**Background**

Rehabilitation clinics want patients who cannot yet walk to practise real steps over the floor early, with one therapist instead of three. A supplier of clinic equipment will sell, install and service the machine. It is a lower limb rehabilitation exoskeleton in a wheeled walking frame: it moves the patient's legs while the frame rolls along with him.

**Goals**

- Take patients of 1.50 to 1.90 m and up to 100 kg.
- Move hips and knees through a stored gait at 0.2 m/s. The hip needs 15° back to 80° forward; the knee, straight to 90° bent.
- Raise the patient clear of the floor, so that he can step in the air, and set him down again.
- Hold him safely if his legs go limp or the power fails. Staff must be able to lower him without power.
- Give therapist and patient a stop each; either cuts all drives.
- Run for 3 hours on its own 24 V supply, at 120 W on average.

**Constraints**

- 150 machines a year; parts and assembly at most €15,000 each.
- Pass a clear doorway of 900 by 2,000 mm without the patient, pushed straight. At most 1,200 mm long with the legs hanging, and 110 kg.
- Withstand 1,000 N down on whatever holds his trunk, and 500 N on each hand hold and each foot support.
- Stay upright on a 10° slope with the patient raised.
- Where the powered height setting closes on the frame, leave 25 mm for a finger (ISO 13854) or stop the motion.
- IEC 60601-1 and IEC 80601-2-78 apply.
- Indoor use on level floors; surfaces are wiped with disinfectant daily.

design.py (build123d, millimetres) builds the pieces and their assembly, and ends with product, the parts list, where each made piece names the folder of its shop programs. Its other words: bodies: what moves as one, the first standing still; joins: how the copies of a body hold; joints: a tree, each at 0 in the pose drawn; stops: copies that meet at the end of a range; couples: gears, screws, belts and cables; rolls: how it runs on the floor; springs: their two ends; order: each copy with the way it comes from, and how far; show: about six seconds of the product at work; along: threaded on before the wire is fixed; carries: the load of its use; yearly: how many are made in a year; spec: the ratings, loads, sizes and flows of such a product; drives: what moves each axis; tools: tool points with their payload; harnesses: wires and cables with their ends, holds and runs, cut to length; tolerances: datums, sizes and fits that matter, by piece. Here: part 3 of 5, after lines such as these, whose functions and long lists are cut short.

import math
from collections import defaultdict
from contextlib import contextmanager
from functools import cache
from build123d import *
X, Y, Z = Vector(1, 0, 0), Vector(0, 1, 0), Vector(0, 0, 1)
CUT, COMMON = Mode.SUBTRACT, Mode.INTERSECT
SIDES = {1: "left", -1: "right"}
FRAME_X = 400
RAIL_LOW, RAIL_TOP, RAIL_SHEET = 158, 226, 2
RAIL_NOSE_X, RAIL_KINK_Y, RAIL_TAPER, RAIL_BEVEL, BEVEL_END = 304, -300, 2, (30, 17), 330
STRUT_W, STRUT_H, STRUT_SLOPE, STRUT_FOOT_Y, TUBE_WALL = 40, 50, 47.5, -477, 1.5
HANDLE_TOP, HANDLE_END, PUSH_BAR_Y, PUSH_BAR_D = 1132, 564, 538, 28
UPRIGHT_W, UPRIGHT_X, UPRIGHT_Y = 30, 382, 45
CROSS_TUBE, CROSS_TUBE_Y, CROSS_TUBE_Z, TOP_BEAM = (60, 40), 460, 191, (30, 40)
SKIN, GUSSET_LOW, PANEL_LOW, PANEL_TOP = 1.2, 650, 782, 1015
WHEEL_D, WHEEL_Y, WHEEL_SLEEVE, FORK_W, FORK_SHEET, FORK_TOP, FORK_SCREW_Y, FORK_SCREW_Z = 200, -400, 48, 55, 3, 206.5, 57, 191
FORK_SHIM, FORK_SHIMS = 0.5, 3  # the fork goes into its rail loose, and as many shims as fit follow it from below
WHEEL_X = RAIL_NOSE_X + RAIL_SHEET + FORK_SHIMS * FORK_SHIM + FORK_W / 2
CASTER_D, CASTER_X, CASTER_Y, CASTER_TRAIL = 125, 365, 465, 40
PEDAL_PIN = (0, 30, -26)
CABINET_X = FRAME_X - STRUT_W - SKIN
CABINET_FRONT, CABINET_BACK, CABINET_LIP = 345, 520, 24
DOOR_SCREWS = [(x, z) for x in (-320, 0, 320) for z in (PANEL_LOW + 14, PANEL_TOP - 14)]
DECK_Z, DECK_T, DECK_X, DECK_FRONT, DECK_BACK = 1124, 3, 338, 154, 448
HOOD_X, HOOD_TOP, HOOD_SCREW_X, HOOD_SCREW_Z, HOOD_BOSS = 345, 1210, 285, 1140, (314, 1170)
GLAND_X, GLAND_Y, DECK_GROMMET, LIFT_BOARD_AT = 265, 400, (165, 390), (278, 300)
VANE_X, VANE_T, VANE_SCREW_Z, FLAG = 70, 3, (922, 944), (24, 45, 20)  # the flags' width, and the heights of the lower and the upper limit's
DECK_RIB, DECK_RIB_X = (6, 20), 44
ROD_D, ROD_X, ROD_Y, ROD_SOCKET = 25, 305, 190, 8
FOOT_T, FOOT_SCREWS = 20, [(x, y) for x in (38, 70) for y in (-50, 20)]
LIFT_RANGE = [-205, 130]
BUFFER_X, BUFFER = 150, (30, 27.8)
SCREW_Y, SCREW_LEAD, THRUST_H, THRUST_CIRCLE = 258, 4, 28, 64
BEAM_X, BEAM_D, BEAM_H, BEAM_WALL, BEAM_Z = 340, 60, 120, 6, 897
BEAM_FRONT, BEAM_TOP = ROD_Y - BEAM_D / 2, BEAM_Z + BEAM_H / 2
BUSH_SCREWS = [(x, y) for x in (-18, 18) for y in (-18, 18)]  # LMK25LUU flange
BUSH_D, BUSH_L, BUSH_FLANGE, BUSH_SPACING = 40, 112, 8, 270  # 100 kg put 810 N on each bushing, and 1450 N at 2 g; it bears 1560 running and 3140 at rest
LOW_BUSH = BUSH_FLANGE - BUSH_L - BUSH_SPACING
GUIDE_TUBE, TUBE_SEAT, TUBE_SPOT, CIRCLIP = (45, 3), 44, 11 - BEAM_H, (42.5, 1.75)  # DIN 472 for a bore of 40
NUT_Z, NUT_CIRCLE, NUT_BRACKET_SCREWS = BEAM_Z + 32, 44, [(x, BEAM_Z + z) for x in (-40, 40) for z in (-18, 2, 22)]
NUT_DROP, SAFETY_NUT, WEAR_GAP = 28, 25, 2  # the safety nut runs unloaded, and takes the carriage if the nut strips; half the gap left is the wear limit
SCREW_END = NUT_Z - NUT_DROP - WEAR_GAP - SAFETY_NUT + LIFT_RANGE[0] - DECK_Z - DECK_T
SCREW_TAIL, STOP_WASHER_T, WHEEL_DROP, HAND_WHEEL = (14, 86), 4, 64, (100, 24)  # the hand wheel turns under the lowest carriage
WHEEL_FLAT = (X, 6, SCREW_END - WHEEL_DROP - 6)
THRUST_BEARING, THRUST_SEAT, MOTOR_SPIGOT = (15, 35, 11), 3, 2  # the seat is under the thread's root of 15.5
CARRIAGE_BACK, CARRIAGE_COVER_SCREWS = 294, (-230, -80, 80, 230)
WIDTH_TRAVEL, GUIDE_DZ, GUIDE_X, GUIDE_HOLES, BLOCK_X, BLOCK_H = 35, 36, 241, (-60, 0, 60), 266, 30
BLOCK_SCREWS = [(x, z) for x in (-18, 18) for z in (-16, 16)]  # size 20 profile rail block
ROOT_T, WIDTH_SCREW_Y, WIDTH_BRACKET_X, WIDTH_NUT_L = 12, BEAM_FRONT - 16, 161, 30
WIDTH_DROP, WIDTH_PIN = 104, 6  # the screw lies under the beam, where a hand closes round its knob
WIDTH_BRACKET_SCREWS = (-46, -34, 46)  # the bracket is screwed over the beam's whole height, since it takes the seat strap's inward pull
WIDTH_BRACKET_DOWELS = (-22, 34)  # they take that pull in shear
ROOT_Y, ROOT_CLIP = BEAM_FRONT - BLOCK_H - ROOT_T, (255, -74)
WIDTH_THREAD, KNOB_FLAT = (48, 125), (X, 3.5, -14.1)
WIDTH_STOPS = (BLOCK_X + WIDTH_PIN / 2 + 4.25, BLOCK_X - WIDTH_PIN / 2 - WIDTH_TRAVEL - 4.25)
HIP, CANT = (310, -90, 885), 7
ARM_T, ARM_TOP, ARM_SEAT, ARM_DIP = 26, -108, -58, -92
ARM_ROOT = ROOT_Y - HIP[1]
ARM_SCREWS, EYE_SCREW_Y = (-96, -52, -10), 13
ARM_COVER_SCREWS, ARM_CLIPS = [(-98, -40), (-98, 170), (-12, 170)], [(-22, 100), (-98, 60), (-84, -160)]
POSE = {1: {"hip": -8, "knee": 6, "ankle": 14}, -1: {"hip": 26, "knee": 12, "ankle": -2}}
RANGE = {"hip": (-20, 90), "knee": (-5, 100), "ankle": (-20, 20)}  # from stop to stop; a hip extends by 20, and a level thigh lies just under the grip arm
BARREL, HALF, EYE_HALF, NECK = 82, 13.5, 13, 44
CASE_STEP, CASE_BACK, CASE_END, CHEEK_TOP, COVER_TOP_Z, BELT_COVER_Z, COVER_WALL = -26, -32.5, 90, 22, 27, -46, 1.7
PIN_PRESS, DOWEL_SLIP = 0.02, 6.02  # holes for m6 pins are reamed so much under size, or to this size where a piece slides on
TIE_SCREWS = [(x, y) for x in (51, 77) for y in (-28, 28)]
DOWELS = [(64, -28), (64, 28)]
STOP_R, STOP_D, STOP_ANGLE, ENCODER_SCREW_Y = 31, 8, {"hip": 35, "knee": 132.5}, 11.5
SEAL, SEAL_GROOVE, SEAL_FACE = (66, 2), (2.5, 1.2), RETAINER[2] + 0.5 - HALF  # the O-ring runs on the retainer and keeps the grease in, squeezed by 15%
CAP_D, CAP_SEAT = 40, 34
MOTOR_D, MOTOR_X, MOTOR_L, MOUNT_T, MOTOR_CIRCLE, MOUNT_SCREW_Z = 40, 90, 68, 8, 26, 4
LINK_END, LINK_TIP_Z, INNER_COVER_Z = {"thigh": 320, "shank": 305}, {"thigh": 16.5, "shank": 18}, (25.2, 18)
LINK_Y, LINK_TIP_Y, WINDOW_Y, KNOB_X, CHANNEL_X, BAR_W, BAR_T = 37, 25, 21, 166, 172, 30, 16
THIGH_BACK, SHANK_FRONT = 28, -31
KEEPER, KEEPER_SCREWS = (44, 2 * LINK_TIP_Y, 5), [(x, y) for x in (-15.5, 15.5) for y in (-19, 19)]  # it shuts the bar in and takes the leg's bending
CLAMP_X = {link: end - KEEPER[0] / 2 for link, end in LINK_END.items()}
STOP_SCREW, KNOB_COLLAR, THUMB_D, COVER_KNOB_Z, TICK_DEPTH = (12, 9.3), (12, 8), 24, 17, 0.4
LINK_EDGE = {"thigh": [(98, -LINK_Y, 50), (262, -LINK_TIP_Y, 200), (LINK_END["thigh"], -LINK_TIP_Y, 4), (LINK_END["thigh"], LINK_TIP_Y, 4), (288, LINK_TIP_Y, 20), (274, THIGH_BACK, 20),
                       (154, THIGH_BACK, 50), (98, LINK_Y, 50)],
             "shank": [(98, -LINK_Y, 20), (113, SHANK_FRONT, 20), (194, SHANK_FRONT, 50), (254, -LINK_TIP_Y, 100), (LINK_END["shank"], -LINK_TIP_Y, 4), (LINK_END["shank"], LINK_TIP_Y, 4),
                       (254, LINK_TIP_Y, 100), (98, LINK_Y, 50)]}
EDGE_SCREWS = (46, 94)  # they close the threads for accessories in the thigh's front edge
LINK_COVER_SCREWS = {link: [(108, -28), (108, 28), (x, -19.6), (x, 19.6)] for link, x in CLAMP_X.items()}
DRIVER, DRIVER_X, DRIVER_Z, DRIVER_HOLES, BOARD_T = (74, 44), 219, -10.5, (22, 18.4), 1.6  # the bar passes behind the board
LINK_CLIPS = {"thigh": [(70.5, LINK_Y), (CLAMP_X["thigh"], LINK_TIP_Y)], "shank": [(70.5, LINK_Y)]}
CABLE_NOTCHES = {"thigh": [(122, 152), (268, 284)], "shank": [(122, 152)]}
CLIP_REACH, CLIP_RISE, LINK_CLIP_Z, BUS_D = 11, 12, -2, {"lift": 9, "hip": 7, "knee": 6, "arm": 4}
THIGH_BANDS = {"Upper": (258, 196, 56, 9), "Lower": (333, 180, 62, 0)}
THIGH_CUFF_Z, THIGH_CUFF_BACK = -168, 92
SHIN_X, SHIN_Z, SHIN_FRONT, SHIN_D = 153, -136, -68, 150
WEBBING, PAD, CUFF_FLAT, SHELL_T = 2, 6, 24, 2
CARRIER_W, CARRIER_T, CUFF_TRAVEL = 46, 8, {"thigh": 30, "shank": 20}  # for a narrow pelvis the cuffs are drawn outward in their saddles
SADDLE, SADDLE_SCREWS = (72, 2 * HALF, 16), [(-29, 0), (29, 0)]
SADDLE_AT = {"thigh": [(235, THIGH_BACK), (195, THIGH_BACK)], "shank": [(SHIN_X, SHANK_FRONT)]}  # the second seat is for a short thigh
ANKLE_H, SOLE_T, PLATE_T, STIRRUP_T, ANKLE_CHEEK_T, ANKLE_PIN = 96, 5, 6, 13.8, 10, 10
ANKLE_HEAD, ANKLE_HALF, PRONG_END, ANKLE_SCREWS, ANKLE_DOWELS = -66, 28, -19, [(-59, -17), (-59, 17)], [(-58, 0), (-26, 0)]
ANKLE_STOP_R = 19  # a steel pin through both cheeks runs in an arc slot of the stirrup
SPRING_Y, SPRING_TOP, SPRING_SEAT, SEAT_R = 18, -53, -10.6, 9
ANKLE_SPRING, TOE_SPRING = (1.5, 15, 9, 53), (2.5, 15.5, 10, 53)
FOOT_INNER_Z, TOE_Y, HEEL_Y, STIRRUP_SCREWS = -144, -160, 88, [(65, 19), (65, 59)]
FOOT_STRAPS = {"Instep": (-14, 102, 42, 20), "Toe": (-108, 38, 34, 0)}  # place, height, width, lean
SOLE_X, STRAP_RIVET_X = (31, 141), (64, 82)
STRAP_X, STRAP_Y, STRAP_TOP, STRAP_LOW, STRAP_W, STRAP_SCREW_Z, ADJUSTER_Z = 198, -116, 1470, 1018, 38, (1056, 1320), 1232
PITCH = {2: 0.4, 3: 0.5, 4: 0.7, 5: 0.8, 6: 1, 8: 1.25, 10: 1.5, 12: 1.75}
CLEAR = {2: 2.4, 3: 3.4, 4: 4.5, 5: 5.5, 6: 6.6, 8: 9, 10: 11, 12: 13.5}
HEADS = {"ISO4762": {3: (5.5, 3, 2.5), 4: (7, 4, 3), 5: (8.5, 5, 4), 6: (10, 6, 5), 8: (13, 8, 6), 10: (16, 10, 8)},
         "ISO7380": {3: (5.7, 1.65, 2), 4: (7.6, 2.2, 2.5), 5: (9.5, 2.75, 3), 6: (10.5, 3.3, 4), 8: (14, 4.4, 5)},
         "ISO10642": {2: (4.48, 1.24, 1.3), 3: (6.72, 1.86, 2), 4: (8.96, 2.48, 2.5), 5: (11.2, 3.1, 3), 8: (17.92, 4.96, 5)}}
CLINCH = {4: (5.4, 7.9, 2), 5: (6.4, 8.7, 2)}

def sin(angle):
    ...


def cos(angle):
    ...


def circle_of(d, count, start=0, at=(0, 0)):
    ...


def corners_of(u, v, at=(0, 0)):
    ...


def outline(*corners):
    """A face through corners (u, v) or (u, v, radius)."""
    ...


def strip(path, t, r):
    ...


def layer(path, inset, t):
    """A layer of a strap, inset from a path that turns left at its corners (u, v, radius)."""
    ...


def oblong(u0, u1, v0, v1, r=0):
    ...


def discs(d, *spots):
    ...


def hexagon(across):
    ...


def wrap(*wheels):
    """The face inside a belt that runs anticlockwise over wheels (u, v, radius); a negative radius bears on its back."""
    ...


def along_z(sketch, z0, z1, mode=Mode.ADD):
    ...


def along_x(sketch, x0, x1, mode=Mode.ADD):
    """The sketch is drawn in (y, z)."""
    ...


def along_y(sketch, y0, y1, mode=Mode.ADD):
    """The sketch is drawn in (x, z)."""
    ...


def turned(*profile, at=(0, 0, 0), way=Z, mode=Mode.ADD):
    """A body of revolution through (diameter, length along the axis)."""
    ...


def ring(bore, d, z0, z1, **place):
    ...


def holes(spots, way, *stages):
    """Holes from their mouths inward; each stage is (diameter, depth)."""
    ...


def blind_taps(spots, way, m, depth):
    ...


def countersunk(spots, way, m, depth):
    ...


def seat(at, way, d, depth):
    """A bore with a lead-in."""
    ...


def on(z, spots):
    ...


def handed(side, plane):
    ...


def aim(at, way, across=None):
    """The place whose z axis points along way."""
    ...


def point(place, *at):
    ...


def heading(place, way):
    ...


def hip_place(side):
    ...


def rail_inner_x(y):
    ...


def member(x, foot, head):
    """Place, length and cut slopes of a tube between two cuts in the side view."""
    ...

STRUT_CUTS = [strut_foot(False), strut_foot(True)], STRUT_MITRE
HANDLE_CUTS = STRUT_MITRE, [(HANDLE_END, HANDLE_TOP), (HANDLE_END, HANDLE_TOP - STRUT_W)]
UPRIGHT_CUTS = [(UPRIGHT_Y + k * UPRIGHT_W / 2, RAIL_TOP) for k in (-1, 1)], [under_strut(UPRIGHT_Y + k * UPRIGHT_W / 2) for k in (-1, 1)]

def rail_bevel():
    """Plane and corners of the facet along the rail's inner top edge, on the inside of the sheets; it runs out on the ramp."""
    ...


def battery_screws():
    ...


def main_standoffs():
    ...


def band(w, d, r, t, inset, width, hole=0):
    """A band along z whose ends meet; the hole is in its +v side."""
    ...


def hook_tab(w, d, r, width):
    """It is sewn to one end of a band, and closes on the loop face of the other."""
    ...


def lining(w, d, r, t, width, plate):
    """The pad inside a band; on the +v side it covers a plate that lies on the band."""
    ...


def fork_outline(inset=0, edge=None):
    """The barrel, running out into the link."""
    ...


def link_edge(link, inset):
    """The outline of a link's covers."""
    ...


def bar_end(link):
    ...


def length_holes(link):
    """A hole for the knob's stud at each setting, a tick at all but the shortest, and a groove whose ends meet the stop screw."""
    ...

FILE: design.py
# Thigh and shank

def make_link_frame(link, side):
    (u, v), half_board, motor_end = DRIVER_HOLES, DRIVER[1] / 2 + 0.5, MOTOR_X + MOTOR_L + 2
    board_end = DRIVER_X + DRIVER[0] / 2 + 1
    with BuildPart() as p:
        along_z(outline((BARREL / 2 + 1.5, -LINK_Y, 2), *LINK_EDGE[link], (BARREL / 2 + 1.5, LINK_Y, 2)), -HALF, HALF)
        # rooms for the gears, the motor, its leads and the board
        half = [(47, 17, 6), (74, 17, 3.3), (79, WINDOW_Y, 3.3), (motor_end, WINDOW_Y, 3.3)]
        along_z(outline(*[(x, -y, r) for x, y, r in half], *half[::-1]), -HALF, HALF, CUT)
        along_z(oblong(motor_end - 1, CHANNEL_X + 5, -BAR_W / 2, BAR_W / 2), -HALF, -4, CUT)
        along_z(oblong(motor_end - 8, board_end, -half_board, half_board, 3.3), -HALF, DRIVER_Z, CUT)
        for x0, x1 in ((motor_end - 8, DRIVER_X - u - 3.5), (DRIVER_X - u + 3.5, DRIVER_X + u - 3.5), (DRIVER_X + u + 3.5, board_end)):
            along_z(oblong(x0, x1, -half_board, half_board, 3.3), -HALF, -BAR_T / 2, CUT)
        blind_taps(on(DRIVER_Z, corners_of(u, v, (DRIVER_X, 0))), Z, 3, 5.5)
        holes([(KNOB_X, side * 10.5, HALF)], -Z, (8.5, HALF + 4))
        # the bar's channel
        along_z(oblong(CHANNEL_X, LINK_END[link] + 10, -BAR_W / 2, BAR_W / 2, 3.3), -HALF, BAR_T / 2 + 0.1, CUT)
        along_z(oblong(LINK_END[link] - KEEPER[0] - 0.5, LINK_END[link], -LINK_Y, LINK_Y), -HALF, -BAR_T / 2, CUT)
        blind_taps([(CLAMP_X[link] + x, y, -BAR_T / 2) for x, y in KEEPER_SCREWS], Z, 4, 9)
        holes([(CLAMP_X[link], 0, HALF)], -Z, (KNOB_COLLAR[0] + 0.5, HALF))
        holes([(CLAMP_X[link] + STOP_SCREW[0], side * STOP_SCREW[1], HALF)], -Z, (5, HALF))
        if link == "thigh":
            holes([(KNOB_X, 0, HALF)], -Z, (6, 2 * HALF))
            blind_taps([(x, -LINK_Y, 4 - HALF) for x in EDGE_SCREWS], Y, 3, 6)
        holes(on(HALF, TIE_SCREWS), -Z, (CLEAR[5], 2 * HALF))
        holes(on(HALF, DOWELS), -Z, (DOWEL_SLIP, 2 * HALF))
        blind_taps(on(HALF, LINK_COVER_SCREWS[link]), -Z, 3, 7)
        blind_taps(on(-HALF, LINK_COVER_SCREWS[link][:2]), Z, 3, 7)
        for k in (1, -1):
            countersunk([(MOTOR_X - MOUNT_T / 2, k * LINK_Y, z) for z in (-MOUNT_SCREW_Z, MOUNT_SCREW_Z)], -k * Y, 3, LINK_Y - WINDOW_Y)
        for x, y in SADDLE_AT[link]:
            holes([(x + dx, y, 0) for dx, _ in [(0, 0), *SADDLE_SCREWS]], Y * -y, (6, abs(y) - BAR_W / 2), (5, abs(y) - 10))
        holes([(x, y, LINK_CLIP_Z) for x, y in LINK_CLIPS[link]], -Y, (4, 10), (3.3, 21))
        handed(side, Plane.XZ)
    return p.part


def cover_line(link, inner):
    """Corners (x, height) of a cover's face."""
    if inner:
        return [(CASE_END, -CASE_STEP), (LINK_END[link] - 36, INNER_COVER_Z[0]), (LINK_END[link], INNER_COVER_Z[1])]
    return [(-50, COVER_TOP_Z), (CASE_END, COVER_TOP_Z), (LINK_END[link], LINK_TIP_Z[link])]


def cover_height(line, x):
    (x0, z0), (x1, z1) = line[:2] if x < line[1][0] else line[1:]
    return z0 + (z1 - z0) * (x - x0) / (x1 - x0)


def cover_body(line, sketch, inset):
    """The tapering side of a link, or the room under it."""
    with BuildPart(mode=Mode.PRIVATE) as p:
        along_z(sketch, HALF - 4, 40)
        along_y(outline((-50, cover_height(line, -50) - inset), (line[1][0], line[1][1] - inset, 100), (330, cover_height(line, 330) - inset), (330, 0), (-50, 0)), -50, 50, COMMON)
        if not inset:
            rim = [e for f in p.faces() if f.normal_at().Z > 0.9 for e in f.edges()]
            fillet([e for e in rim if sum(e.is_same(other) for other in rim) == 1 and abs(e.center().X - CASE_END - 0.4) > 1e-3], 2.8)
        split(bisect_by=Plane.XY.offset(HALF))
    return p.part


def cover_screw_seats(link, line, low_feet):
    for (x, y), foot in zip(LINK_COVER_SCREWS[link], (HALF, HALF, low_feet, low_feet)):
        along_z(discs(8.4, (x, y)), foot, cover_height(line, x + 4.2) - 0.8)
    holes(on(40, LINK_COVER_SCREWS[link]), -Z, (CLEAR[3], 40), (6.2, 40 - HALF - 2))


def make_outer_cover(link, side):
    line = cover_line(link, False)
    with BuildPart() as p:
        add(cover_body(line, fork_outline(0, link_edge(link, 0)), 0))
        add(cover_body(line, fork_outline(COVER_WALL, link_edge(link, COVER_WALL)), COVER_WALL), mode=CUT)
        cover_screw_seats(link, line, HALF)
        if link == "thigh":  # the upper knob holds only the cover, and the cuff has its own behind the link
            along_z(discs(11, (KNOB_X, 0)), HALF, COVER_KNOB_Z)
            along_z(discs(16, (KNOB_X, 0)), COVER_KNOB_Z - 1.5, 25)
            holes([(KNOB_X, 0, 25)], -Z, (CLEAR[6], 20), (KNOB_COLLAR[0] + 0.6, 25 - COVER_KNOB_Z))
        holes([(CLAMP_X[link], 0, HALF)], Z, ((KNOB_COLLAR[0] if link == "thigh" else THUMB_D) + 2, 20))
        holes([(0, 0, HALF)], Z, (CAP_SEAT + 0.2, 20))
        holes([(34 + 12 * i, 12 * j - 6 * (2 + i % 2), HALF + 6) for i in range(9) for j in range(3 + i % 2)], Z, (4.5, 20))  # vents over the motor
        handed(side, Plane.XZ)
    return p.part


def make_inner_cover(link, side):
    line = cover_line(link, True)
    with BuildPart() as p:
        for inset, mode in ((0, Mode.ADD), (COVER_WALL, CUT)):
            edge = link_edge(link, inset)
            start = CASE_END + 0.4 - inset
            add(cover_body(line, outline((start, edge[0][1]), *edge, (start, edge[-1][1])), inset), mode=mode)
        cover_screw_seats(link, line, BAR_T / 2 + KEEPER[2])
        for x0, x1 in CABLE_NOTCHES[link]:
            along_y(oblong(x0, x1, 0, 22.4, 3), 20, LINK_Y, CUT)
        mirror(about=Plane.XY, mode=Mode.REPLACE)
        handed(side, Plane.XZ)
    return p.part


def make_keeper_plate():
    length, width, t = KEEPER
    with BuildPart() as p:
        along_z(oblong(-length / 2, length / 2, -width / 2, width / 2, 4), 0, t)
        holes([(0, 0, 0)], Z, (6, t))
        holes(on(0, KEEPER_SCREWS), Z, (CLEAR[4], t))
        holes([(0, y, 0) for _, y in LINK_COVER_SCREWS["thigh"][2:]], Z, (3, t))
    return p.part


def make_wing_knob(stud):
    d, h = KNOB_COLLAR
    with BuildPart() as p:
        turned((0, -stud), (5, -stud), (6, 0.5 - stud), (6, 0), (d, 0), (d, h + 6), (10, h + 15), (0, h + 15))
        along_y(Pos(0, h) * outline((-5, 6), (5, 6), (16, 12, 3), (16, 22, 3), (0, 18, 8), (-16, 22, 3), (-16, 12, 3)), -3, 3)
    return p.part


def make_thumb_screw():  # low, so that it passes the guide rod
    d = KNOB_COLLAR[0]
    with BuildPart() as p:
        turned((0, -25), (5, -25), (6, -24.5), (6, 0), (d, 0), (d, 10), (THUMB_D, 10, 0.5), (THUMB_D, 15, 0.5), (0, 15))
    return p.part


def make_cable_clip(bore):
    with BuildPart() as p:
        along_y(outline((-5, 0), (CLIP_REACH + 2, 0), (CLIP_REACH + 2, CLIP_RISE), (CLIP_REACH - 2, CLIP_RISE), (CLIP_REACH - 2, 2), (-5, 2)), -5, 5)
        along_y(discs(bore + 4, (CLIP_REACH, CLIP_RISE)), -5, 5)
        along_y(discs(bore, (CLIP_REACH, CLIP_RISE)), -5, 5, CUT)
        holes([(0, 0, 0)], Z, (4.3, 2))
    return p.part

# Cuffs

def make_cuff_saddle():
    length, width, h = SADDLE
    with BuildPart() as p:
        along_z(oblong(-length / 2, length / 2, -width / 2, width / 2, 6), 0, h)
        along_z(oblong(-CARRIER_W / 2 - 0.2, CARRIER_W / 2 + 0.2, -width, width), 0, CARRIER_T + 0.3, CUT)
        holes([(0, 0, 0)], Z, (KNOB_COLLAR[0] + 1, h))
        holes(on(0, SADDLE_SCREWS), Z, (CLEAR[6], h))
    return p.part


def carrier_slot(link):
    """Its ends meet the knob's stud."""
    along_y(oblong(-4, 4, -CUFF_TRAVEL[link] - 3, 3, 4), -40, 40, CUT)


def make_thigh_carrier():  # it ends above the hollow of the knee
    back, z, half, reach = THIGH_CUFF_BACK + WEBBING, THIGH_CUFF_Z, CARRIER_W / 2, THIGH_BANDS["Upper"][0] - SADDLE_AT["thigh"][0][0]
    with BuildPart() as p:
        along_x(strip([(THIGH_BACK, HALF), (THIGH_BACK, -60, 12), (back, -108, 70), (back, z - 14)], CARRIER_T, 0), -half, half)
        along_y(oblong(-reach - 20, reach + 20, z - 14, z + 14, 10), back, back + CARRIER_T)
        carrier_slot("thigh")
        holes([(k * reach, back, z) for k in SIDES], Y, (9, CARRIER_T))
    return p.part


def make_cuff_plate():  # it clamps the band over its whole width, under the pad
    half = THIGH_BANDS["Upper"][2] / 2 - 6
    with BuildPart() as p:
        along_y(oblong(1 - CUFF_FLAT / 2, CUFF_FLAT / 2 - 1, -half, half, 5), -SHELL_T, 0)
        holes([(0, 0, 0)], -Y, (6, SHELL_T))
    return p.part


def make_thigh_stay():  # soft, so that the calf meets nothing hard
    with BuildPart() as p:
        along_y(oblong(-20, THIGH_BANDS["Lower"][0] - THIGH_BANDS["Upper"][0] + 24, -STRAP_W / 2, STRAP_W / 2, 4), 0, WEBBING)
        holes([(0, 0, 0)], Y, (6.2, WEBBING))
    return p.part


def make_sleeve_nut():
    with BuildPart() as p:
        turned((0, 3), (12, 3), (15, 1.5), (15, 0), (8.8, 0), (8.8, -7.5), (0, -7.5))
        holes([(0, 0, -7.5)], Z, (6, 8))
        along_z(hexagon(4), 1, 3, CUT)
    return p.part


def make_strap_keeper():
    """A length of tape that is sewn across a strap."""
    with BuildPart() as p:
        along_z(oblong(-7, 7, -25, 25), 0, WEBBING)
    return p.part


def make_thigh_band(which):
    _, d, width, _ = THIGH_BANDS[which]
    return band(d, d, (d - CUFF_FLAT) / 2, WEBBING, 0, width - 10, 6.2 * (which == "Upper"))


def make_thigh_pad(which):
    _, d, width, _ = THIGH_BANDS[which]
    return lining(d, d, (d - CUFF_FLAT) / 2, PAD, width, SHELL_T * (which == "Upper"))


def make_thigh_tab(which):
    _, d, width, _ = THIGH_BANDS[which]
    return hook_tab(d, d, (d - CUFF_FLAT) / 2, width - 14)


def make_shin_carrier():
    half = CARRIER_W / 2
    with BuildPart() as p:
        along_x(strip([(SHIN_FRONT, SHIN_Z - 22), (SHIN_FRONT, -87, 70), (SHANK_FRONT, -48, 12), (SHANK_FRONT, HALF)], CARRIER_T, 0), -half, half)
        along_y(oblong(-half, half, SHIN_Z - 22, HALF, 8), -100, 0, COMMON)
        carrier_slot("shank")
        holes([(0, SHIN_FRONT, SHIN_Z)], -Y, (9, CARRIER_T))
    return p.part


def shin_layer(t, inset, width, hole=6.2):
    return band(SHIN_D, SHIN_D, (SHIN_D - CUFF_FLAT) / 2, t, inset, width, hole)


def make_shin_band():
    return shin_layer(WEBBING, 0, 62)


def make_shin_tab():
    return hook_tab(SHIN_D, SHIN_D, (SHIN_D - CUFF_FLAT) / 2, 58)


def make_shin_lining():
    return shin_layer(1, WEBBING, 74)


def shin_guard(t, inset, length, edge, hole=0):
    a = SHIN_D / 2 - inset
    with BuildPart() as p:
        along_z(strip([(a, edge), (a, a), (-a, a), (-a, edge)], t, a - CUFF_FLAT / 2 - t), -length / 2, length / 2)
        along_x(oblong(edge, 100, -length / 2, length / 2, 11), -a, a, COMMON)
        if hole:
            holes([(0, a, 0)], -Y, (hole, t))
    return p.part


def make_shin_shell():
    return shin_guard(SHELL_T, WEBBING + 1, 118, 0, 6)


def make_shin_pad():
    return shin_guard(PAD, WEBBING + 1 + SHELL_T, 146, -6)


# Ankle and foot

def make_shank_bar():
    y, w = BAR_W / 2 - 0.05, TOE_SPRING[1] / 2 + 0.3
    half = [(bar_end("shank"), y, 4), (ANKLE_HEAD, y, 3.2), (ANKLE_HEAD, ANKLE_HALF, 3), (PRONG_END, ANKLE_HALF, 1), (PRONG_END, SPRING_Y + w),
            (SPRING_TOP, SPRING_Y + w), (SPRING_TOP, SPRING_Y - w), (PRONG_END, SPRING_Y - w)]
    with BuildPart() as p:
        along_z(outline(*[(u, -v, *r) for u, v, *r in half], *half[::-1]), -BAR_T / 2, BAR_T / 2)
        along_z(discs(4.6, *[(SPRING_TOP, k * SPRING_Y + j * (w - 2.3)) for k in (1, -1) for j in (1, -1)]), -BAR_T / 2, BAR_T / 2, CUT)  # cutter relief
        length_holes("shank")
        holes(on(BAR_T / 2, ANKLE_SCREWS), -Z, (5, BAR_T))
        holes(on(BAR_T / 2, ANKLE_DOWELS), -Z, (6 - PIN_PRESS, BAR_T))
    return p.part


def make_ankle_cheek():
    half = [(ANKLE_HEAD, ANKLE_HALF, 3), (-2, ANKLE_HALF, 16), (ANKLE_STOP_R + 9, 9, 9)]
    with BuildPart() as p:
        along_z(outline(*[(u, -v, r) for u, v, r in half], *half[::-1]), 0, ANKLE_CHEEK_T)
        countersunk(on(ANKLE_CHEEK_T, ANKLE_SCREWS), -Z, 5, ANKLE_CHEEK_T)
        seat((0, 0, ANKLE_CHEEK_T), -Z, ANKLE_PIN, ANKLE_CHEEK_T)
        seat((ANKLE_STOP_R, 0, ANKLE_CHEEK_T), -Z, STOP_D - PIN_PRESS, ANKLE_CHEEK_T)
        holes(on(0, ANKLE_DOWELS), Z, (DOWEL_SLIP, ANKLE_CHEEK_T))
    return p.part


def make_stirrup():
    crown, (x, front), (_, rear) = SPRING_SEAT + SEAT_R, *STIRRUP_SCREWS
    sweep = RANGE["ankle"][1] - math.degrees(0.3 / ANKLE_STOP_R)
    with BuildPart() as p:
        along_z(wrap((crown, SPRING_Y, SEAT_R), (-11.4, 9, -4), (0, 0, 10), (-11.4, -9, -4), (crown, -SPRING_Y, SEAT_R), (24, -6, 14), (72, -24, -30), (x + 9, front - 4, 8),
                     (x + 9, rear + 3, 8), (x, rear, 11), (28, 50, -20)), -STIRRUP_T / 2, STIRRUP_T / 2)
        seat((0, 0, STIRRUP_T / 2), -Z, ANKLE_PIN + 2, STIRRUP_T)
        with BuildSketch() as slot:
            SlotArc(Edge.make_circle(ANKLE_STOP_R, start_angle=-sweep, end_angle=sweep), STOP_D + 0.6)
        along_z(slot.sketch, -STIRRUP_T / 2, STIRRUP_T / 2, CUT)
        holes(on(STIRRUP_T / 2, STIRRUP_SCREWS), -Z, (8, STIRRUP_T))
    return p.part


def make_ankle_bush():
    with BuildPart() as p:
        turned((ANKLE_PIN + 0.04, -6), (ANKLE_PIN + 2, -6), (ANKLE_PIN + 2, 0), (18, 0), (18, 1), (ANKLE_PIN + 0.04, 1))
    return p.part


def make_ankle_pin():
    d, length = ANKLE_PIN - 0.03, BAR_T + 2 * ANKLE_CHEEK_T - 0.3
    with BuildPart() as p:
        turned((0, -3), (14, -3), (16, -2), (16, 0), (d, 0), (d, length - 0.5), (d - 1, length), (0, length))
        blind_taps([(0, 0, length)], -Z, 6, 13)
    return p.part


def spring_ends(flexion, k):
    """Seats of the front (k = -1) or rear ankle spring, in the shank bar's frame on the left."""
    crown = Vector(SPRING_SEAT + SEAT_R, k * SPRING_Y).rotate(Axis.Z, -flexion)
    return Vector(SPRING_TOP, k * SPRING_Y), Vector(crown.X - SEAT_R, k * SPRING_Y)


def make_ankle_spring(k, side):  # each spring is listed twice, for its fitted lengths on the left and the right
    wire, outside, *_ = TOE_SPRING if k > 0 else ANKLE_SPRING
    with BuildPart() as p:
        ring(outside - 2 * wire, outside, 0, round(spring_ends(POSE[side]["ankle"], k)[1].X - SPRING_TOP - 0.1, 1))
    return p.part


def sole_place(depth):
    """A level plane that depth under the ankle; x runs inward, z down."""
    return Rot(0, -CANT, 0) * aim((depth, 0, 0), X, -Z)


def sole_outline():
    return outline((SOLE_X[0], TOE_Y, 12), (SOLE_X[1], TOE_Y, 30), (SOLE_X[1], HEEL_Y, 34), (SOLE_X[0], HEEL_Y, 12))


def strap_place(which, side):
    y, _, _, lean = FOOT_STRAPS[which]
    return Pos(STRAP_RIVET_X[0], side * y) * Rot(0, 0, side * lean)


def strap_rivets(which):
    """The outer and the inner rivet's head, in the strap's frame."""
    return (0, 0, -STIRRUP_T / 2), ((STRAP_RIVET_X[1] - STRAP_RIVET_X[0]) / cos(FOOT_STRAPS[which][3]), 0, FOOT_INNER_Z)


def make_footplate(side):
    depth, outer, top = ANKLE_H - SOLE_T, -STIRRUP_T / 2, STRAP_RIVET_X[0] - 13
    floor = [((depth - z * sin(CANT)) / cos(CANT), z) for z in (FOOT_INNER_Z, outer)]
    section = strip([(STRAP_RIVET_X[1] - 12, FOOT_INNER_Z), *floor, (top, outer)], PLATE_T, PLATE_T + 1)
    front, back = FOOT_STRAPS["Toe"][0] - 16, STIRRUP_SCREWS[1][1] + 13
    with BuildPart() as p:
        along_y(section, front, back)
        along_z(oblong(top, 200, front, back, 10), -200, 0, COMMON)
        extrude(sole_place(depth - PLATE_T) * sole_outline(), PLATE_T, dir=heading(sole_place(0), Z))
        for y0, y1 in ((front + 32, -32), (16, back)):  # the outer flange runs from heel to toe; the inner one is two tabs
            extrude(sole_place(depth + 1) * oblong(SOLE_X[1], 200, y0, y1), -60, dir=heading(sole_place(0), Z), mode=CUT)
        holes(on(outer, STIRRUP_SCREWS), -Z, (8.2, PLATE_T))
        for which in FOOT_STRAPS:
            for rivet, way in zip(strap_rivets(which), (-Z, Z)):
                holes([point(strap_place(which, 1), *rivet)], way, (6.2, PLATE_T))
        handed(side, Plane.XZ)
    return p.part


def make_sole():
    with BuildPart() as p:
        along_z(sole_outline(), -SOLE_T / 2, SOLE_T / 2)
    return p.part


def foot_arch(which, tail, far_tail):
    """The outer skin of a foot strap: from the outer rivet over the shoe and down its inner side."""
    high, (drop, _, _) = FOOT_STRAPS[which][1], strap_rivets(which)[1]
    outer, inner = -STIRRUP_T / 2 - PLATE_T, FOOT_INNER_Z + PLATE_T + WEBBING
    return [(tail, outer), (-16, outer, 20), (-high, outer - 0.36 * (high - 16), 0.46 * high), (-high, inner, 0.46 * high), (drop + far_tail, inner)]


def foot_webbing(which, section, x, z):
    """One half of a foot strap; its end is clipped round the rivet at (x, z)."""
    half = FOOT_STRAPS[which][2] / 2
    with BuildPart() as p:
        along_y(section, -half, half)
        holes([(x, 0, z)], Z, (6.2, WEBBING))
        for k in (1, -1):
            along_z(outline((x + 10, 0), (x + 10, k * half), (x + 2, k * half)), z, z + WEBBING, CUT)
    return p.part


def make_foot_strap(which):
    return foot_webbing(which, layer(foot_arch(which, 10, -16), 0, WEBBING), 0, -STIRRUP_T / 2 - PLATE_T - WEBBING)


def make_foot_flap(which):
    """Its hook face closes on the strap's loop face."""
    _, _, (x, _, _), corner, end = foot_arch(which, 10, 10)
    return foot_webbing(which, layer([(x, corner[1] + corner[2] + 8), corner, end], -WEBBING, WEBBING), end[0] - 10, FOOT_INNER_Z + PLATE_T)


def make_foot_strap_pad(which):
    half = FOOT_STRAPS[which][2] / 2 + 5
    with BuildPart() as p:
        along_y(layer(foot_arch(which, -11, -16), WEBBING, 4), -half, half)
    return p.part


# Standard parts

@cache
def make_screw(standard, m, length):
    with BuildPart() as p:
        tip = [(m, 0.12 * m - length), (0.76 * m, -length), (0, -length)]
        if standard == "ISO4026":
            top, key = 0, m / 2
            turned((0, 0), (m, 0), *tip)
        else:
            d, high, key = HEADS[standard][m]
            top = 0 if standard == "ISO10642" else high
            head = {"ISO4762": [(0.9 * d, high), (d, 0.9 * high), (d, 0), (m, 0)], "ISO10642": [(d, 0), (m, -high)],
                    "ISO7380": [(0.5 * d, high), (0.9 * d, 0.4 * high), (d, 0.15 * high), (d, 0), (m, 0)]}[standard]
            turned((0, top), *head, *tip)
        along_z(hexagon(key), top - 0.4 * m, top, CUT)
    return p.part


def make_nut(m, across, high):
    with BuildPart() as p:
        along_z(hexagon(across), 0, high)
        holes([(0, 0, 0)], Z, (m, high))
    return p.part


def make_ring(bore, d, z0, z1):
    with BuildPart() as p:
        ring(bore, d, z0, z1)
    return p.part


def make_o_ring():
    with BuildPart() as p:
        Torus(sum(SEAL) / 2, SEAL[1] / 2)
    return p.part


def make_bearing_ring(bore, d, w, outer):
    """The balls are drawn as a band on the outer ring."""
    race, lip = bore + 0.32 * (d - bore), d - 0.3 * (d - bore)
    with BuildPart() as p:
        if outer:
            turned((d, 0), (d, w), (lip, w), (lip, w - 0.3), (race + 0.08, w - 0.3), (race + 0.08, 0.3), (lip, 0.3), (lip, 0))
        else:
            ring(bore, race, 0, w)
    return p.part


def make_clinch_nut(m):
    shank, d, high = CLINCH[m]
    with BuildPart() as p:
        turned((m, -0.9), (shank, -0.9), (shank, 0), (d, 0), (d, high), (m, high))
    return p.part


def make_rivet(d, grip):
    with BuildPart() as p:
        turned((0, 0.6 * d), (1.3 * d, 0.5 * d, 0.5 * d), (1.75 * d, 0), (d, 0), (d, -grip), (1.75 * d, -grip), (1.3 * d, -grip - 0.5 * d, 0.5 * d), (0, -grip - 0.6 * d))
    return p.part


# Places of the copies, in the order of assembly

places, bodies = defaultdict(list), defaultdict(list)
order, joins, joints, stops, couples, drives, springs = [], [], [], [], [], [], []
wired, clips = {}, {}
WORLD, RAISED = Location(), {"lift": LIFT_RANGE[1]}


def triple(v):
    return [round(c, 5) for c in v]


def spot(frame, *at):
    return triple(point(frame, *at))


def copy_of(piece, body, place):
    places[piece].append(place)
    bodies[body].append(f"{piece}-{len(places[piece])}")
    return bodies[body][-1]


def step(names, frame=WORLD, way=None, travel=60, **how):
    order.append({"put": names, **({"from": triple(heading(frame, way)), "travel": travel} if way else {}), **how})


def put(piece, body, place, way=None, travel=60, join=None, to=(), **how):
    """One copy, which comes from way in its own frame."""
    name = copy_of(piece, body, place)
    step([name], place, way, travel, **how)
    joins.extend([name, other, join] for other in to)
    return name


def fasten(piece, body, frame, spots, way, travel=50, join=None, to=(), behind=False, **how):
    """Screws, nuts or pins whose heads look along way."""
    names = [copy_of(piece, body, frame * aim(s, way)) for s in spots]
    step(names, frame, None if how else -way if behind else way, travel, **how)
    joins.extend([name, other, join] for name in names for other in to)
    return names


def set_screw(piece, body, frame, flat, travel=20):
    way, r, z = flat
    fasten(piece, body, frame, [way * (r + int(piece.split("x")[1])) + Z * z], way, travel)


def unit(frame, way, travel, *parts):
    """The parts (piece, body, place) of one bought unit."""
    names = [copy_of(piece, body, frame * place) for piece, body, place in parts]
    step(names, frame, way, travel)
    return names


def bearing(kind, still, turning, place, way, pressed_on=None):
    outer, inner = unit(place, way, 40, (f"{kind} outer ring", still, WORLD), (f"{kind} inner ring", turning, WORLD))
    if pressed_on:
        joins.append([inner, pressed_on, "press"])
    return outer, inner


@contextmanager
def group(name, frame=WORLD, way=None, travel=60, **how):
    """Steps that are done on the bench; the group then goes in as one."""
    first = len(order)
    yield
    steps = order[first:]
    order[first:] = [{"group": name, "steps": steps}]
    step(["@" + name], frame, way, travel, **how)


def joint(name, kind, parent, child, frame, axis, **more):
    joints.append({"name": name, "type": kind, "on": parent, "moves": child, "at": triple(frame.position), "axis": triple(heading(frame, axis)), **more})


def clip(key, body, place, bore):
    clips[key] = {"by": put(f"Cable clip {bore} mm", body, place, Z, 20), "at": spot(place, CLIP_REACH, 0, CLIP_RISE), "along": triple(heading(place, Y))}
    fasten("Button screw M4x10", body, place, [(0, 0, 2)], Z, 20)


def sewn(body, place, way, *layers, to=()):
    """Layers of a strap: cloth is sewn to the one before, foam is laminated to it."""
    names = list(to)
    for piece in layers:
        names.append(put(piece, body, place, way if names else None, 150, "glue" if piece.endswith("pad") else "sew", names[-1:]))
    return names[len(to)]


def rivet(piece, body, frame, head, way):
    """It is set on a large washer, which lies on the webbing."""
    fasten("Large washer M6", body, frame, [Vector(head) - way * (float(piece.split("x")[1]) - 1.6)], -way, 15)
    fasten(piece, body, frame, [head], way, 20)


def weld(piece, place, way, *others, travel=60):
    """A piece of the frame, which comes from way."""
    return put(piece, "frame", place, way and heading(place.inverse(), way), travel, "weld", others)


def weld_side_frame(s):
    side, over = SIDES[s], Rot(0, 90 - 90 * s, 0)
    tube_x = s * (FRAME_X - STRUT_W / 2)
    floor = weld("Rail floor", Pos(0, 0, RAIL_LOW + RAIL_SHEET / 2) * over, None)
    weld("Foot pad", Pos(s * ROD_X, ROD_Y, RAIL_LOW + RAIL_SHEET + 4) * over * Pos(0, 0, -4), Z, floor)
    weld("Caster pad", Pos(s * CASTER_X, CASTER_Y, RAIL_LOW + RAIL_SHEET), Z, floor)
    inner = weld(f"Rail inner cheek {side}", WORLD, -s * X, floor)
    outer = weld("Rail outer cheek", Pos(s * (FRAME_X - RAIL_SHEET / 2)), s * X, floor)
    for k in (1, -1):
        weld("Fork boss", aim((s * (WHEEL_X + FORK_W / 2), WHEEL_Y + k * FORK_SCREW_Y, FORK_SCREW_Z), s * X), -Z, outer)
    end = weld("Bevel end", Pos(s * (rail_inner_x(BEVEL_END + RAIL_SHEET) + RAIL_SHEET), BEVEL_END + RAIL_SHEET / 2, RAIL_TOP - RAIL_SHEET) * Rot(0, 0, 90 - 90 * s), Z, inner)
    top = weld(f"Rail top {side}", WORLD, s * X, inner, outer, end, travel=110)
    facet = rail_bevel()[0].offset(RAIL_SHEET / 2)
    at, normal, along = [Vector(s * v.X, v.Y, v.Z) for v in (facet.origin, facet.z_dir, facet.x_dir)]
    weld("Rail bevel", aim(at, s * normal, along), Z - Y, inner, top)
    upright = weld("Upright", member(s * UPRIGHT_X, *UPRIGHT_CUTS)[0], Z, top)
    strut = weld("Strut", member(tube_x, *STRUT_CUTS)[0], Z, top, upright)
    handle = weld("Handle", member(tube_x, *HANDLE_CUTS)[0], Y, strut)
    weld("Handle end", Pos(tube_x, HANDLE_END, HANDLE_TOP - STRUT_W / 2), Y, handle)
    panel = weld("Inner panel", Pos(s * (CABINET_X + SKIN / 2)), -s * X, strut, handle)
    rims = [weld(rim, Pos(tube_x - s * SKIN / 2), s * X, panel) for rim in ("Front rim", "Lower rim", "Upper rim")]
    weld("Outer panel", Pos(s * (FRAME_X - SKIN / 2)), s * X, strut, *rims)
    return inner, panel, handle


def build_frame():
    cheek, panel, handle = weld_side_frame(1)
    cross = weld("Cross tube", aim((-rail_inner_x(CROSS_TUBE_Y), CROSS_TUBE_Y, CROSS_TUBE_Z), X, -Z), -X, cheek)
    bar = weld("Push bar", aim((0, PUSH_BAR_Y, HANDLE_TOP - STRUT_W / 2), X), -X, handle)
    with group("cabinet", WORLD, -X):
        tray = weld("Cabinet tray", WORLD, None)
        fasten("Standoff M3x8", "frame", WORLD, main_standoffs(), Y, 20, "press", [tray], True)
        fasten("Clinch nut M5", "frame", WORLD, on(PANEL_LOW, battery_screws()), -Z, 20, "press", [tray])
        fasten("Clinch nut M4", "frame", WORLD, [(x, CABINET_BACK - SKIN, z) for x, z in DOOR_SCREWS[::2]], -Y, 20, "press", [tray])
        deck = weld("Deck", Pos(0, 0, DECK_Z), Z, tray)
        fasten("Standoff M3x8", "frame", WORLD, on(DECK_Z, corners_of(*DRIVER_HOLES, LIFT_BOARD_AT)), Z, 20, "press", [deck], True)
        for y, way in ((DECK_FRONT + DECK_T, Y), (DECK_BACK - DECK_T, -Y)):
            fasten("Clinch nut M4", "frame", WORLD, [(s * HOOD_SCREW_X, y, HOOD_SCREW_Z) for s in SIDES], way, 20, "press", [deck])
        beam = weld("Top beam", aim((20 - ROD_X, ROD_Y, DECK_Z + DECK_T + TOP_BEAM[0] / 2), X, -Z), Z, deck)
        for s in SIDES:
            weld("Deck rib", aim((s * DECK_RIB_X, ROD_Y + TOP_BEAM[1] / 2, DECK_Z + DECK_T + DECK_RIB[1] / 2), Y, X), Z, deck, beam)
        ledge = weld("Cabinet ledge", WORLD, Y, deck)
        fasten("Clinch nut M4", "frame", WORLD, [(x, CABINET_BACK - SKIN, z) for x, z in DOOR_SCREWS[1::2]], -Y, 20, "press", [ledge])
    with group("right side frame", WORLD, -X):
        far_cheek, far_panel, far_handle = weld_side_frame(-1)
    joins.extend([a, b, "weld"] for a in (tray, deck, ledge) for b in (panel, far_panel))
    joins.extend([[cross, far_cheek, "weld"], [bar, far_handle, "weld"]])


def fit_wheels(s):
    side = SIDES[s]
    fork = Pos(s * WHEEL_X, WHEEL_Y, WHEEL_D / 2) * Rot(0, 0, 90 - 90 * s)
    screws = [(k * FORK_SCREW_Y, FORK_SCREW_Z - WHEEL_D / 2) for k in (1, -1)]
    with group(f"{side} wheel in its fork", WORLD, -Z, 80):
        name = put("Fork cheek", "frame", fork)
        spacers = fasten("Fork spacer", "frame", fork, [(FORK_SHEET - FORK_W / 2, *p) for p in screws], X, 20, "weld", [name])
        put("Fork cheek", "frame", fork * Rot(0, 0, 180), -X, 40, "weld", [name, *spacers])
        unit(fork, -Z, 130, ("Wheel sleeve", "frame", Rot(0, 90, 0)), ("Front wheel", f"{side} front wheel", Rot(0, 90, 0)))
        fasten("Button screw M8x65", "frame", fork, [(-FORK_W / 2, 0, 0)], -X, 90)
        fasten("Lock nut M8", "frame", fork, [(FORK_W / 2, 0, 0)], X, 20)
    for k in range(1, FORK_SHIMS + 1):
        put("Fork shim", "frame", fork * Pos(-FORK_W / 2 - k * FORK_SHIM, 0, screws[0][1]), -Z)
    fasten("Cap screw M6x70", "frame", fork, [(RAIL_NOSE_X - WHEEL_X, *p) for p in screws], -X, 80)
    joint(f"{side} front wheel", "hinge", "frame", f"{side} front wheel", fork, s * X)
    stem, hub = Pos(s * CASTER_X, CASTER_Y, RAIL_LOW), aim((0, CASTER_TRAIL, CASTER_D / 2 - RAIL_LOW), X)
    caster = unit(stem, -Z, 30, ("Caster stem", "frame", WORLD), ("Caster fork", f"{side} caster", WORLD),
                  ("Caster brake pedal", f"{side} brake pedal", Pos(PEDAL_PIN)), ("Caster wheel", f"{side} rear wheel", hub))
    joint(f"{side} caster", "hinge", "frame", f"{side} caster", stem, Z)
    joint(f"{side} rear wheel", "hinge", f"{side} caster", f"{side} rear wheel", stem * hub, Z)
    joint(f"{side} brake pedal", "hinge", f"{side} caster", f"{side} brake pedal", stem * Pos(PEDAL_PIN), -X, range=[0, 12], holds_by=caster[1:3])


def arm_place(s):
    """The arm beam is turned over on the right, so that its y runs backward on both sides."""
    return hip_place(s) * Rot(90 - 90 * s, 0, 0)


def fit_arm(s):
    side, arm = SIDES[s], arm_place(s)
    body, spindle = f"{side} arm", f"{side} width screw"
    face, plate = aim((0, BEAM_FRONT, BEAM_Z), -Y, X), aim((0, ROOT_Y + ROOT_T, BEAM_Z), -Y, X)
    for up in (GUIDE_DZ, -GUIDE_DZ):
        put("Width rail", "carriage", face * Pos(s * GUIDE_X, up), Z)
        fasten("Cap screw M5x16", "carriage", face, [(s * GUIDE_X + x, up, 9) for x in GUIDE_HOLES], Z)
        put("Width rail block", body, face * Pos(s * BLOCK_X, up), s * X, 120)
    ends = fasten("Cap screw M5x8", "carriage", face, [(s * x, 0, 0) for x in WIDTH_STOPS], Z)
    axis = aim((s * WIDTH_BRACKET_X, WIDTH_SCREW_Y, BEAM_Z - WIDTH_DROP), s * X, -Y)
    with group(f"{side} width screw and nut", WORLD, -Y):
        screw = put("Width screw", spindle, axis)
        bracket = put("Width bracket", "carriage", face * Pos(s * WIDTH_BRACKET_X, -WIDTH_DROP), -s * X)
        fasten("Dowel 6x35", "carriage", face, [(s * WIDTH_BRACKET_X, z, -10.5) for z in WIDTH_BRACKET_DOWELS], Z, 40, "press", [bracket])
        put("Width knob", spindle, axis * Pos(0, 0, -8.1) * Rot(180, 0, 0), Z)
        set_screw("Set screw M4x6", spindle, axis, KNOB_FLAT, 10)
        nut = put("Width nut", body, aim((s * BLOCK_X, ROOT_Y + ROOT_T, BEAM_Z - WIDTH_DROP), Y, X), s * X)
    fasten("Cap screw M5x30", "carriage", face, [(s * WIDTH_BRACKET_X, z, 25) for z in WIDTH_BRACKET_SCREWS], Z)
    with group(body, WORLD, -Y):
        put("Arm beam", body, arm)
        root = put(f"Root plate {side}", body, plate, -Z)
        pin = put("Dowel 6x40", body, plate * aim((s * BLOCK_X, 0, ROOT_T), -Z), Z, 20, "press", [root])
        fasten("Countersunk screw M8x30", body, arm, [(x, ARM_ROOT + ROOT_T, 0) for x in ARM_SCREWS], Y)
    fasten("Cap screw M5x16", body, plate, [(s * BLOCK_X + x, k * GUIDE_DZ + z, ROOT_T - 1) for x, z in BLOCK_SCREWS for k in (1, -1)], Z, 25)
    fasten("Cap screw M4x20", body, plate, [(s * BLOCK_X + k * 8, k * 9 - WIDTH_DROP, ROOT_T) for k in (1, -1)], Z, 25)
    joint(spindle, "hinge", "carriage", spindle, axis, Z, range=[0, 360 * WIDTH_TRAVEL / PITCH[10]])
    joint(f"{side} width", "slide", "carriage", body, axis, Z, range=[-WIDTH_TRAVEL, 0])
    couples.append({"follows": f"{side} width", "drive": spindle, "ratio": -PITCH[10] / 360, "between": [nut, screw]})
    stops.extend({"joint": f"{side} width", "at": at, "between": [pin, end]} for at, end in zip((0, -WIDTH_TRAVEL), ends))
    clip((s, "root"), body, plate * aim((s * ROOT_CLIP[0], ROOT_CLIP[1], ROOT_T), Z, s * X), BUS_D["lift"])
    for key, at, across in zip(("hip", "arm", "screen")[:2 + (s < 0)], ARM_CLIPS, (Y, X, -X)):
        clip((s, key), body, arm * aim((*at, -s * ARM_T / 2), -s * Z, across), BUS_D["hip" if key == "hip" else "arm"])

def build_lift():
    with group("carriage", path=[[0, -60, 0], [0, 0, 90], [0, -240, 0], [0, 0, 1000]]):
        beam = put("Carriage beam", "carriage", Pos(0, ROD_Y, BEAM_Z))
        for s in SIDES:
            upper = Pos(s * ROD_X, ROD_Y, BEAM_TOP)
            put("Linear bushing", "carriage", upper, Z, 120)
            fasten("Cap screw M5x10", "carriage", upper, on(BUSH_FLANGE - 5, BUSH_SCREWS), Z)
            put("Guide tube", "carriage", upper, -Z, 120)
            set_screw("Set screw M5x8", "carriage", upper, (-Y, TUBE_SEAT / 2 - 0.35, TUBE_SPOT))
            for piece in ("Lower linear bushing", "Circlip"):
                put(piece, "carriage", upper * Pos(0, 0, LOW_BUSH), -Z, 120)
        nut_place = Pos(0, SCREW_Y, NUT_Z)
        put("Nut bracket", "carriage", nut_place, Y)
        fasten("Cap screw M6x16", "carriage", WORLD, [(x, ROD_Y + BEAM_D / 2 + 10, z) for x, z in NUT_BRACKET_SCREWS], Y)
        nut, safety_nut = unit(nut_place, -Z, 90, ("Lift nut", "carriage", WORLD), ("Safety nut", "carriage", Pos(0, 0, -NUT_DROP)))
        fasten("Cap screw M5x20", "carriage", nut_place, on(-10, circle_of(NUT_CIRCLE, 4, 45)), -Z)
        with group("carriage cover", WORLD, Z, 130):
            cover = put("Carriage cover", "carriage", WORLD)
            fasten("Clinch nut M4", "carriage", WORLD, [(VANE_X, CARRIAGE_BACK - SKIN, z) for z in VANE_SCREW_Z], -Y, 20, "press", [cover])
            put("Limit vane", "carriage", Pos(0, CARRIAGE_BACK, 0), Y)
            fasten("Button screw M4x8", "carriage", WORLD, [(VANE_X, CARRIAGE_BACK + VANE_T, z) for z in VANE_SCREW_Z], Y)
        fasten("Button screw M4x8", "carriage", WORLD, [(x, ROD_Y, BEAM_TOP + SKIN) for x in CARRIAGE_COVER_SCREWS], Z)
        buffer, _ = fasten("Lift buffer", "carriage", WORLD, [(s * BUFFER_X, ROD_Y, BEAM_TOP + SKIN) for s in SIDES], Z)
        for s, side in SIDES.items():
            fit_arm(s)
            put(f"Carriage end {side}", "carriage", WORLD, s * X, 30, "glue", [beam])
            put("Guide rod", "frame", Pos(s * ROD_X, ROD_Y, RAIL_LOW - ROD_SOCKET), -Z, 560)
    for s, side in SIDES.items():
        foot = Pos(s * ROD_X, ROD_Y, RAIL_LOW)
        fasten("Cap screw M10x25", "frame", WORLD, [(s * ROD_X, ROD_Y, DECK_Z + DECK_T)], Z)
        put(f"Rod foot {side}", "frame", foot, -Z)
        fasten("Cap screw M8x35", "frame", foot, [(s * x, y, -FOOT_T) for x, y in FOOT_SCREWS], -Z)
        fasten("Cap screw M10x25", "frame", foot, [(0, 0, -FOOT_T)], -Z)
    head = Pos(0, SCREW_Y, DECK_Z + DECK_T)
    housing = put("Thrust housing", "frame", head, Z)
    outer, inner = bearing("Thrust bearing", "frame", "lift screw", head * Pos(0, 0, THRUST_SEAT), Z)
    joins.append([outer, housing, "press"])
    screw = put("Lift screw", "lift screw", head, -Z, 330, "press", [inner])
    for piece, body in (("Lift screw lock nut", "lift screw"), ("Thrust spacer", "frame")):
        put(piece, body, head * Pos(0, 0, THRUST_SEAT + THRUST_BEARING[2]), Z)
    washer = put("Lift stop washer", "lift screw", head * Pos(0, 0, SCREW_END), -Z)
    wheel = head * Pos(0, 0, SCREW_END - WHEEL_DROP)
    put("Hand wheel spacer", "lift screw", wheel, -Z, 120)
    put("Hand wheel", "lift screw", wheel, -Z)
    for piece, z in (("Large washer M8", 0), ("Button screw M8x20", 4)):
        fasten(piece, "lift screw", wheel, [(0, 0, -HAND_WHEEL[1] - z)], -Z)
    set_screw("Set screw M5x8", "lift screw", head, WHEEL_FLAT)
    stops.extend({"joint": "lift", "at": at, "between": pair} for at, pair in zip(LIFT_RANGE, ([safety_nut, washer], [buffer, "Safety edge-1"])))
    motor = unit(head * Pos(0, 0, THRUST_H), Z, 50, ("Lift gearmotor", "frame", WORLD), ("Lift gearmotor output", "lift screw", WORLD))
    fasten("Cap screw M6x40", "frame", head, on(-DECK_T, circle_of(THRUST_CIRCLE, 4, 45)), -Z)
    joint("lift", "slide", "frame", "carriage", Pos(0, ROD_Y, BEAM_Z), Z, range=LIFT_RANGE)
    joint("lift screw", "hinge", "frame", "lift screw", head, Z)
    couples.append({"follows": "lift screw", "drive": "lift", "ratio": -360 / SCREW_LEAD, "between": [screw, nut], "unit": True})
    # 6 N m at 150 rpm on a lead of 4 mm, at an efficiency of 0.33. The brake falls in without power; 1370 N ask 0.9 N m of its 2, were the thread free of friction
    drives.append({"joint": "lift", "by": motor, "rated": 3000, "peak": 4500, "speed": 10, "brake": True})
    wired["lift motor"] = motor[0]
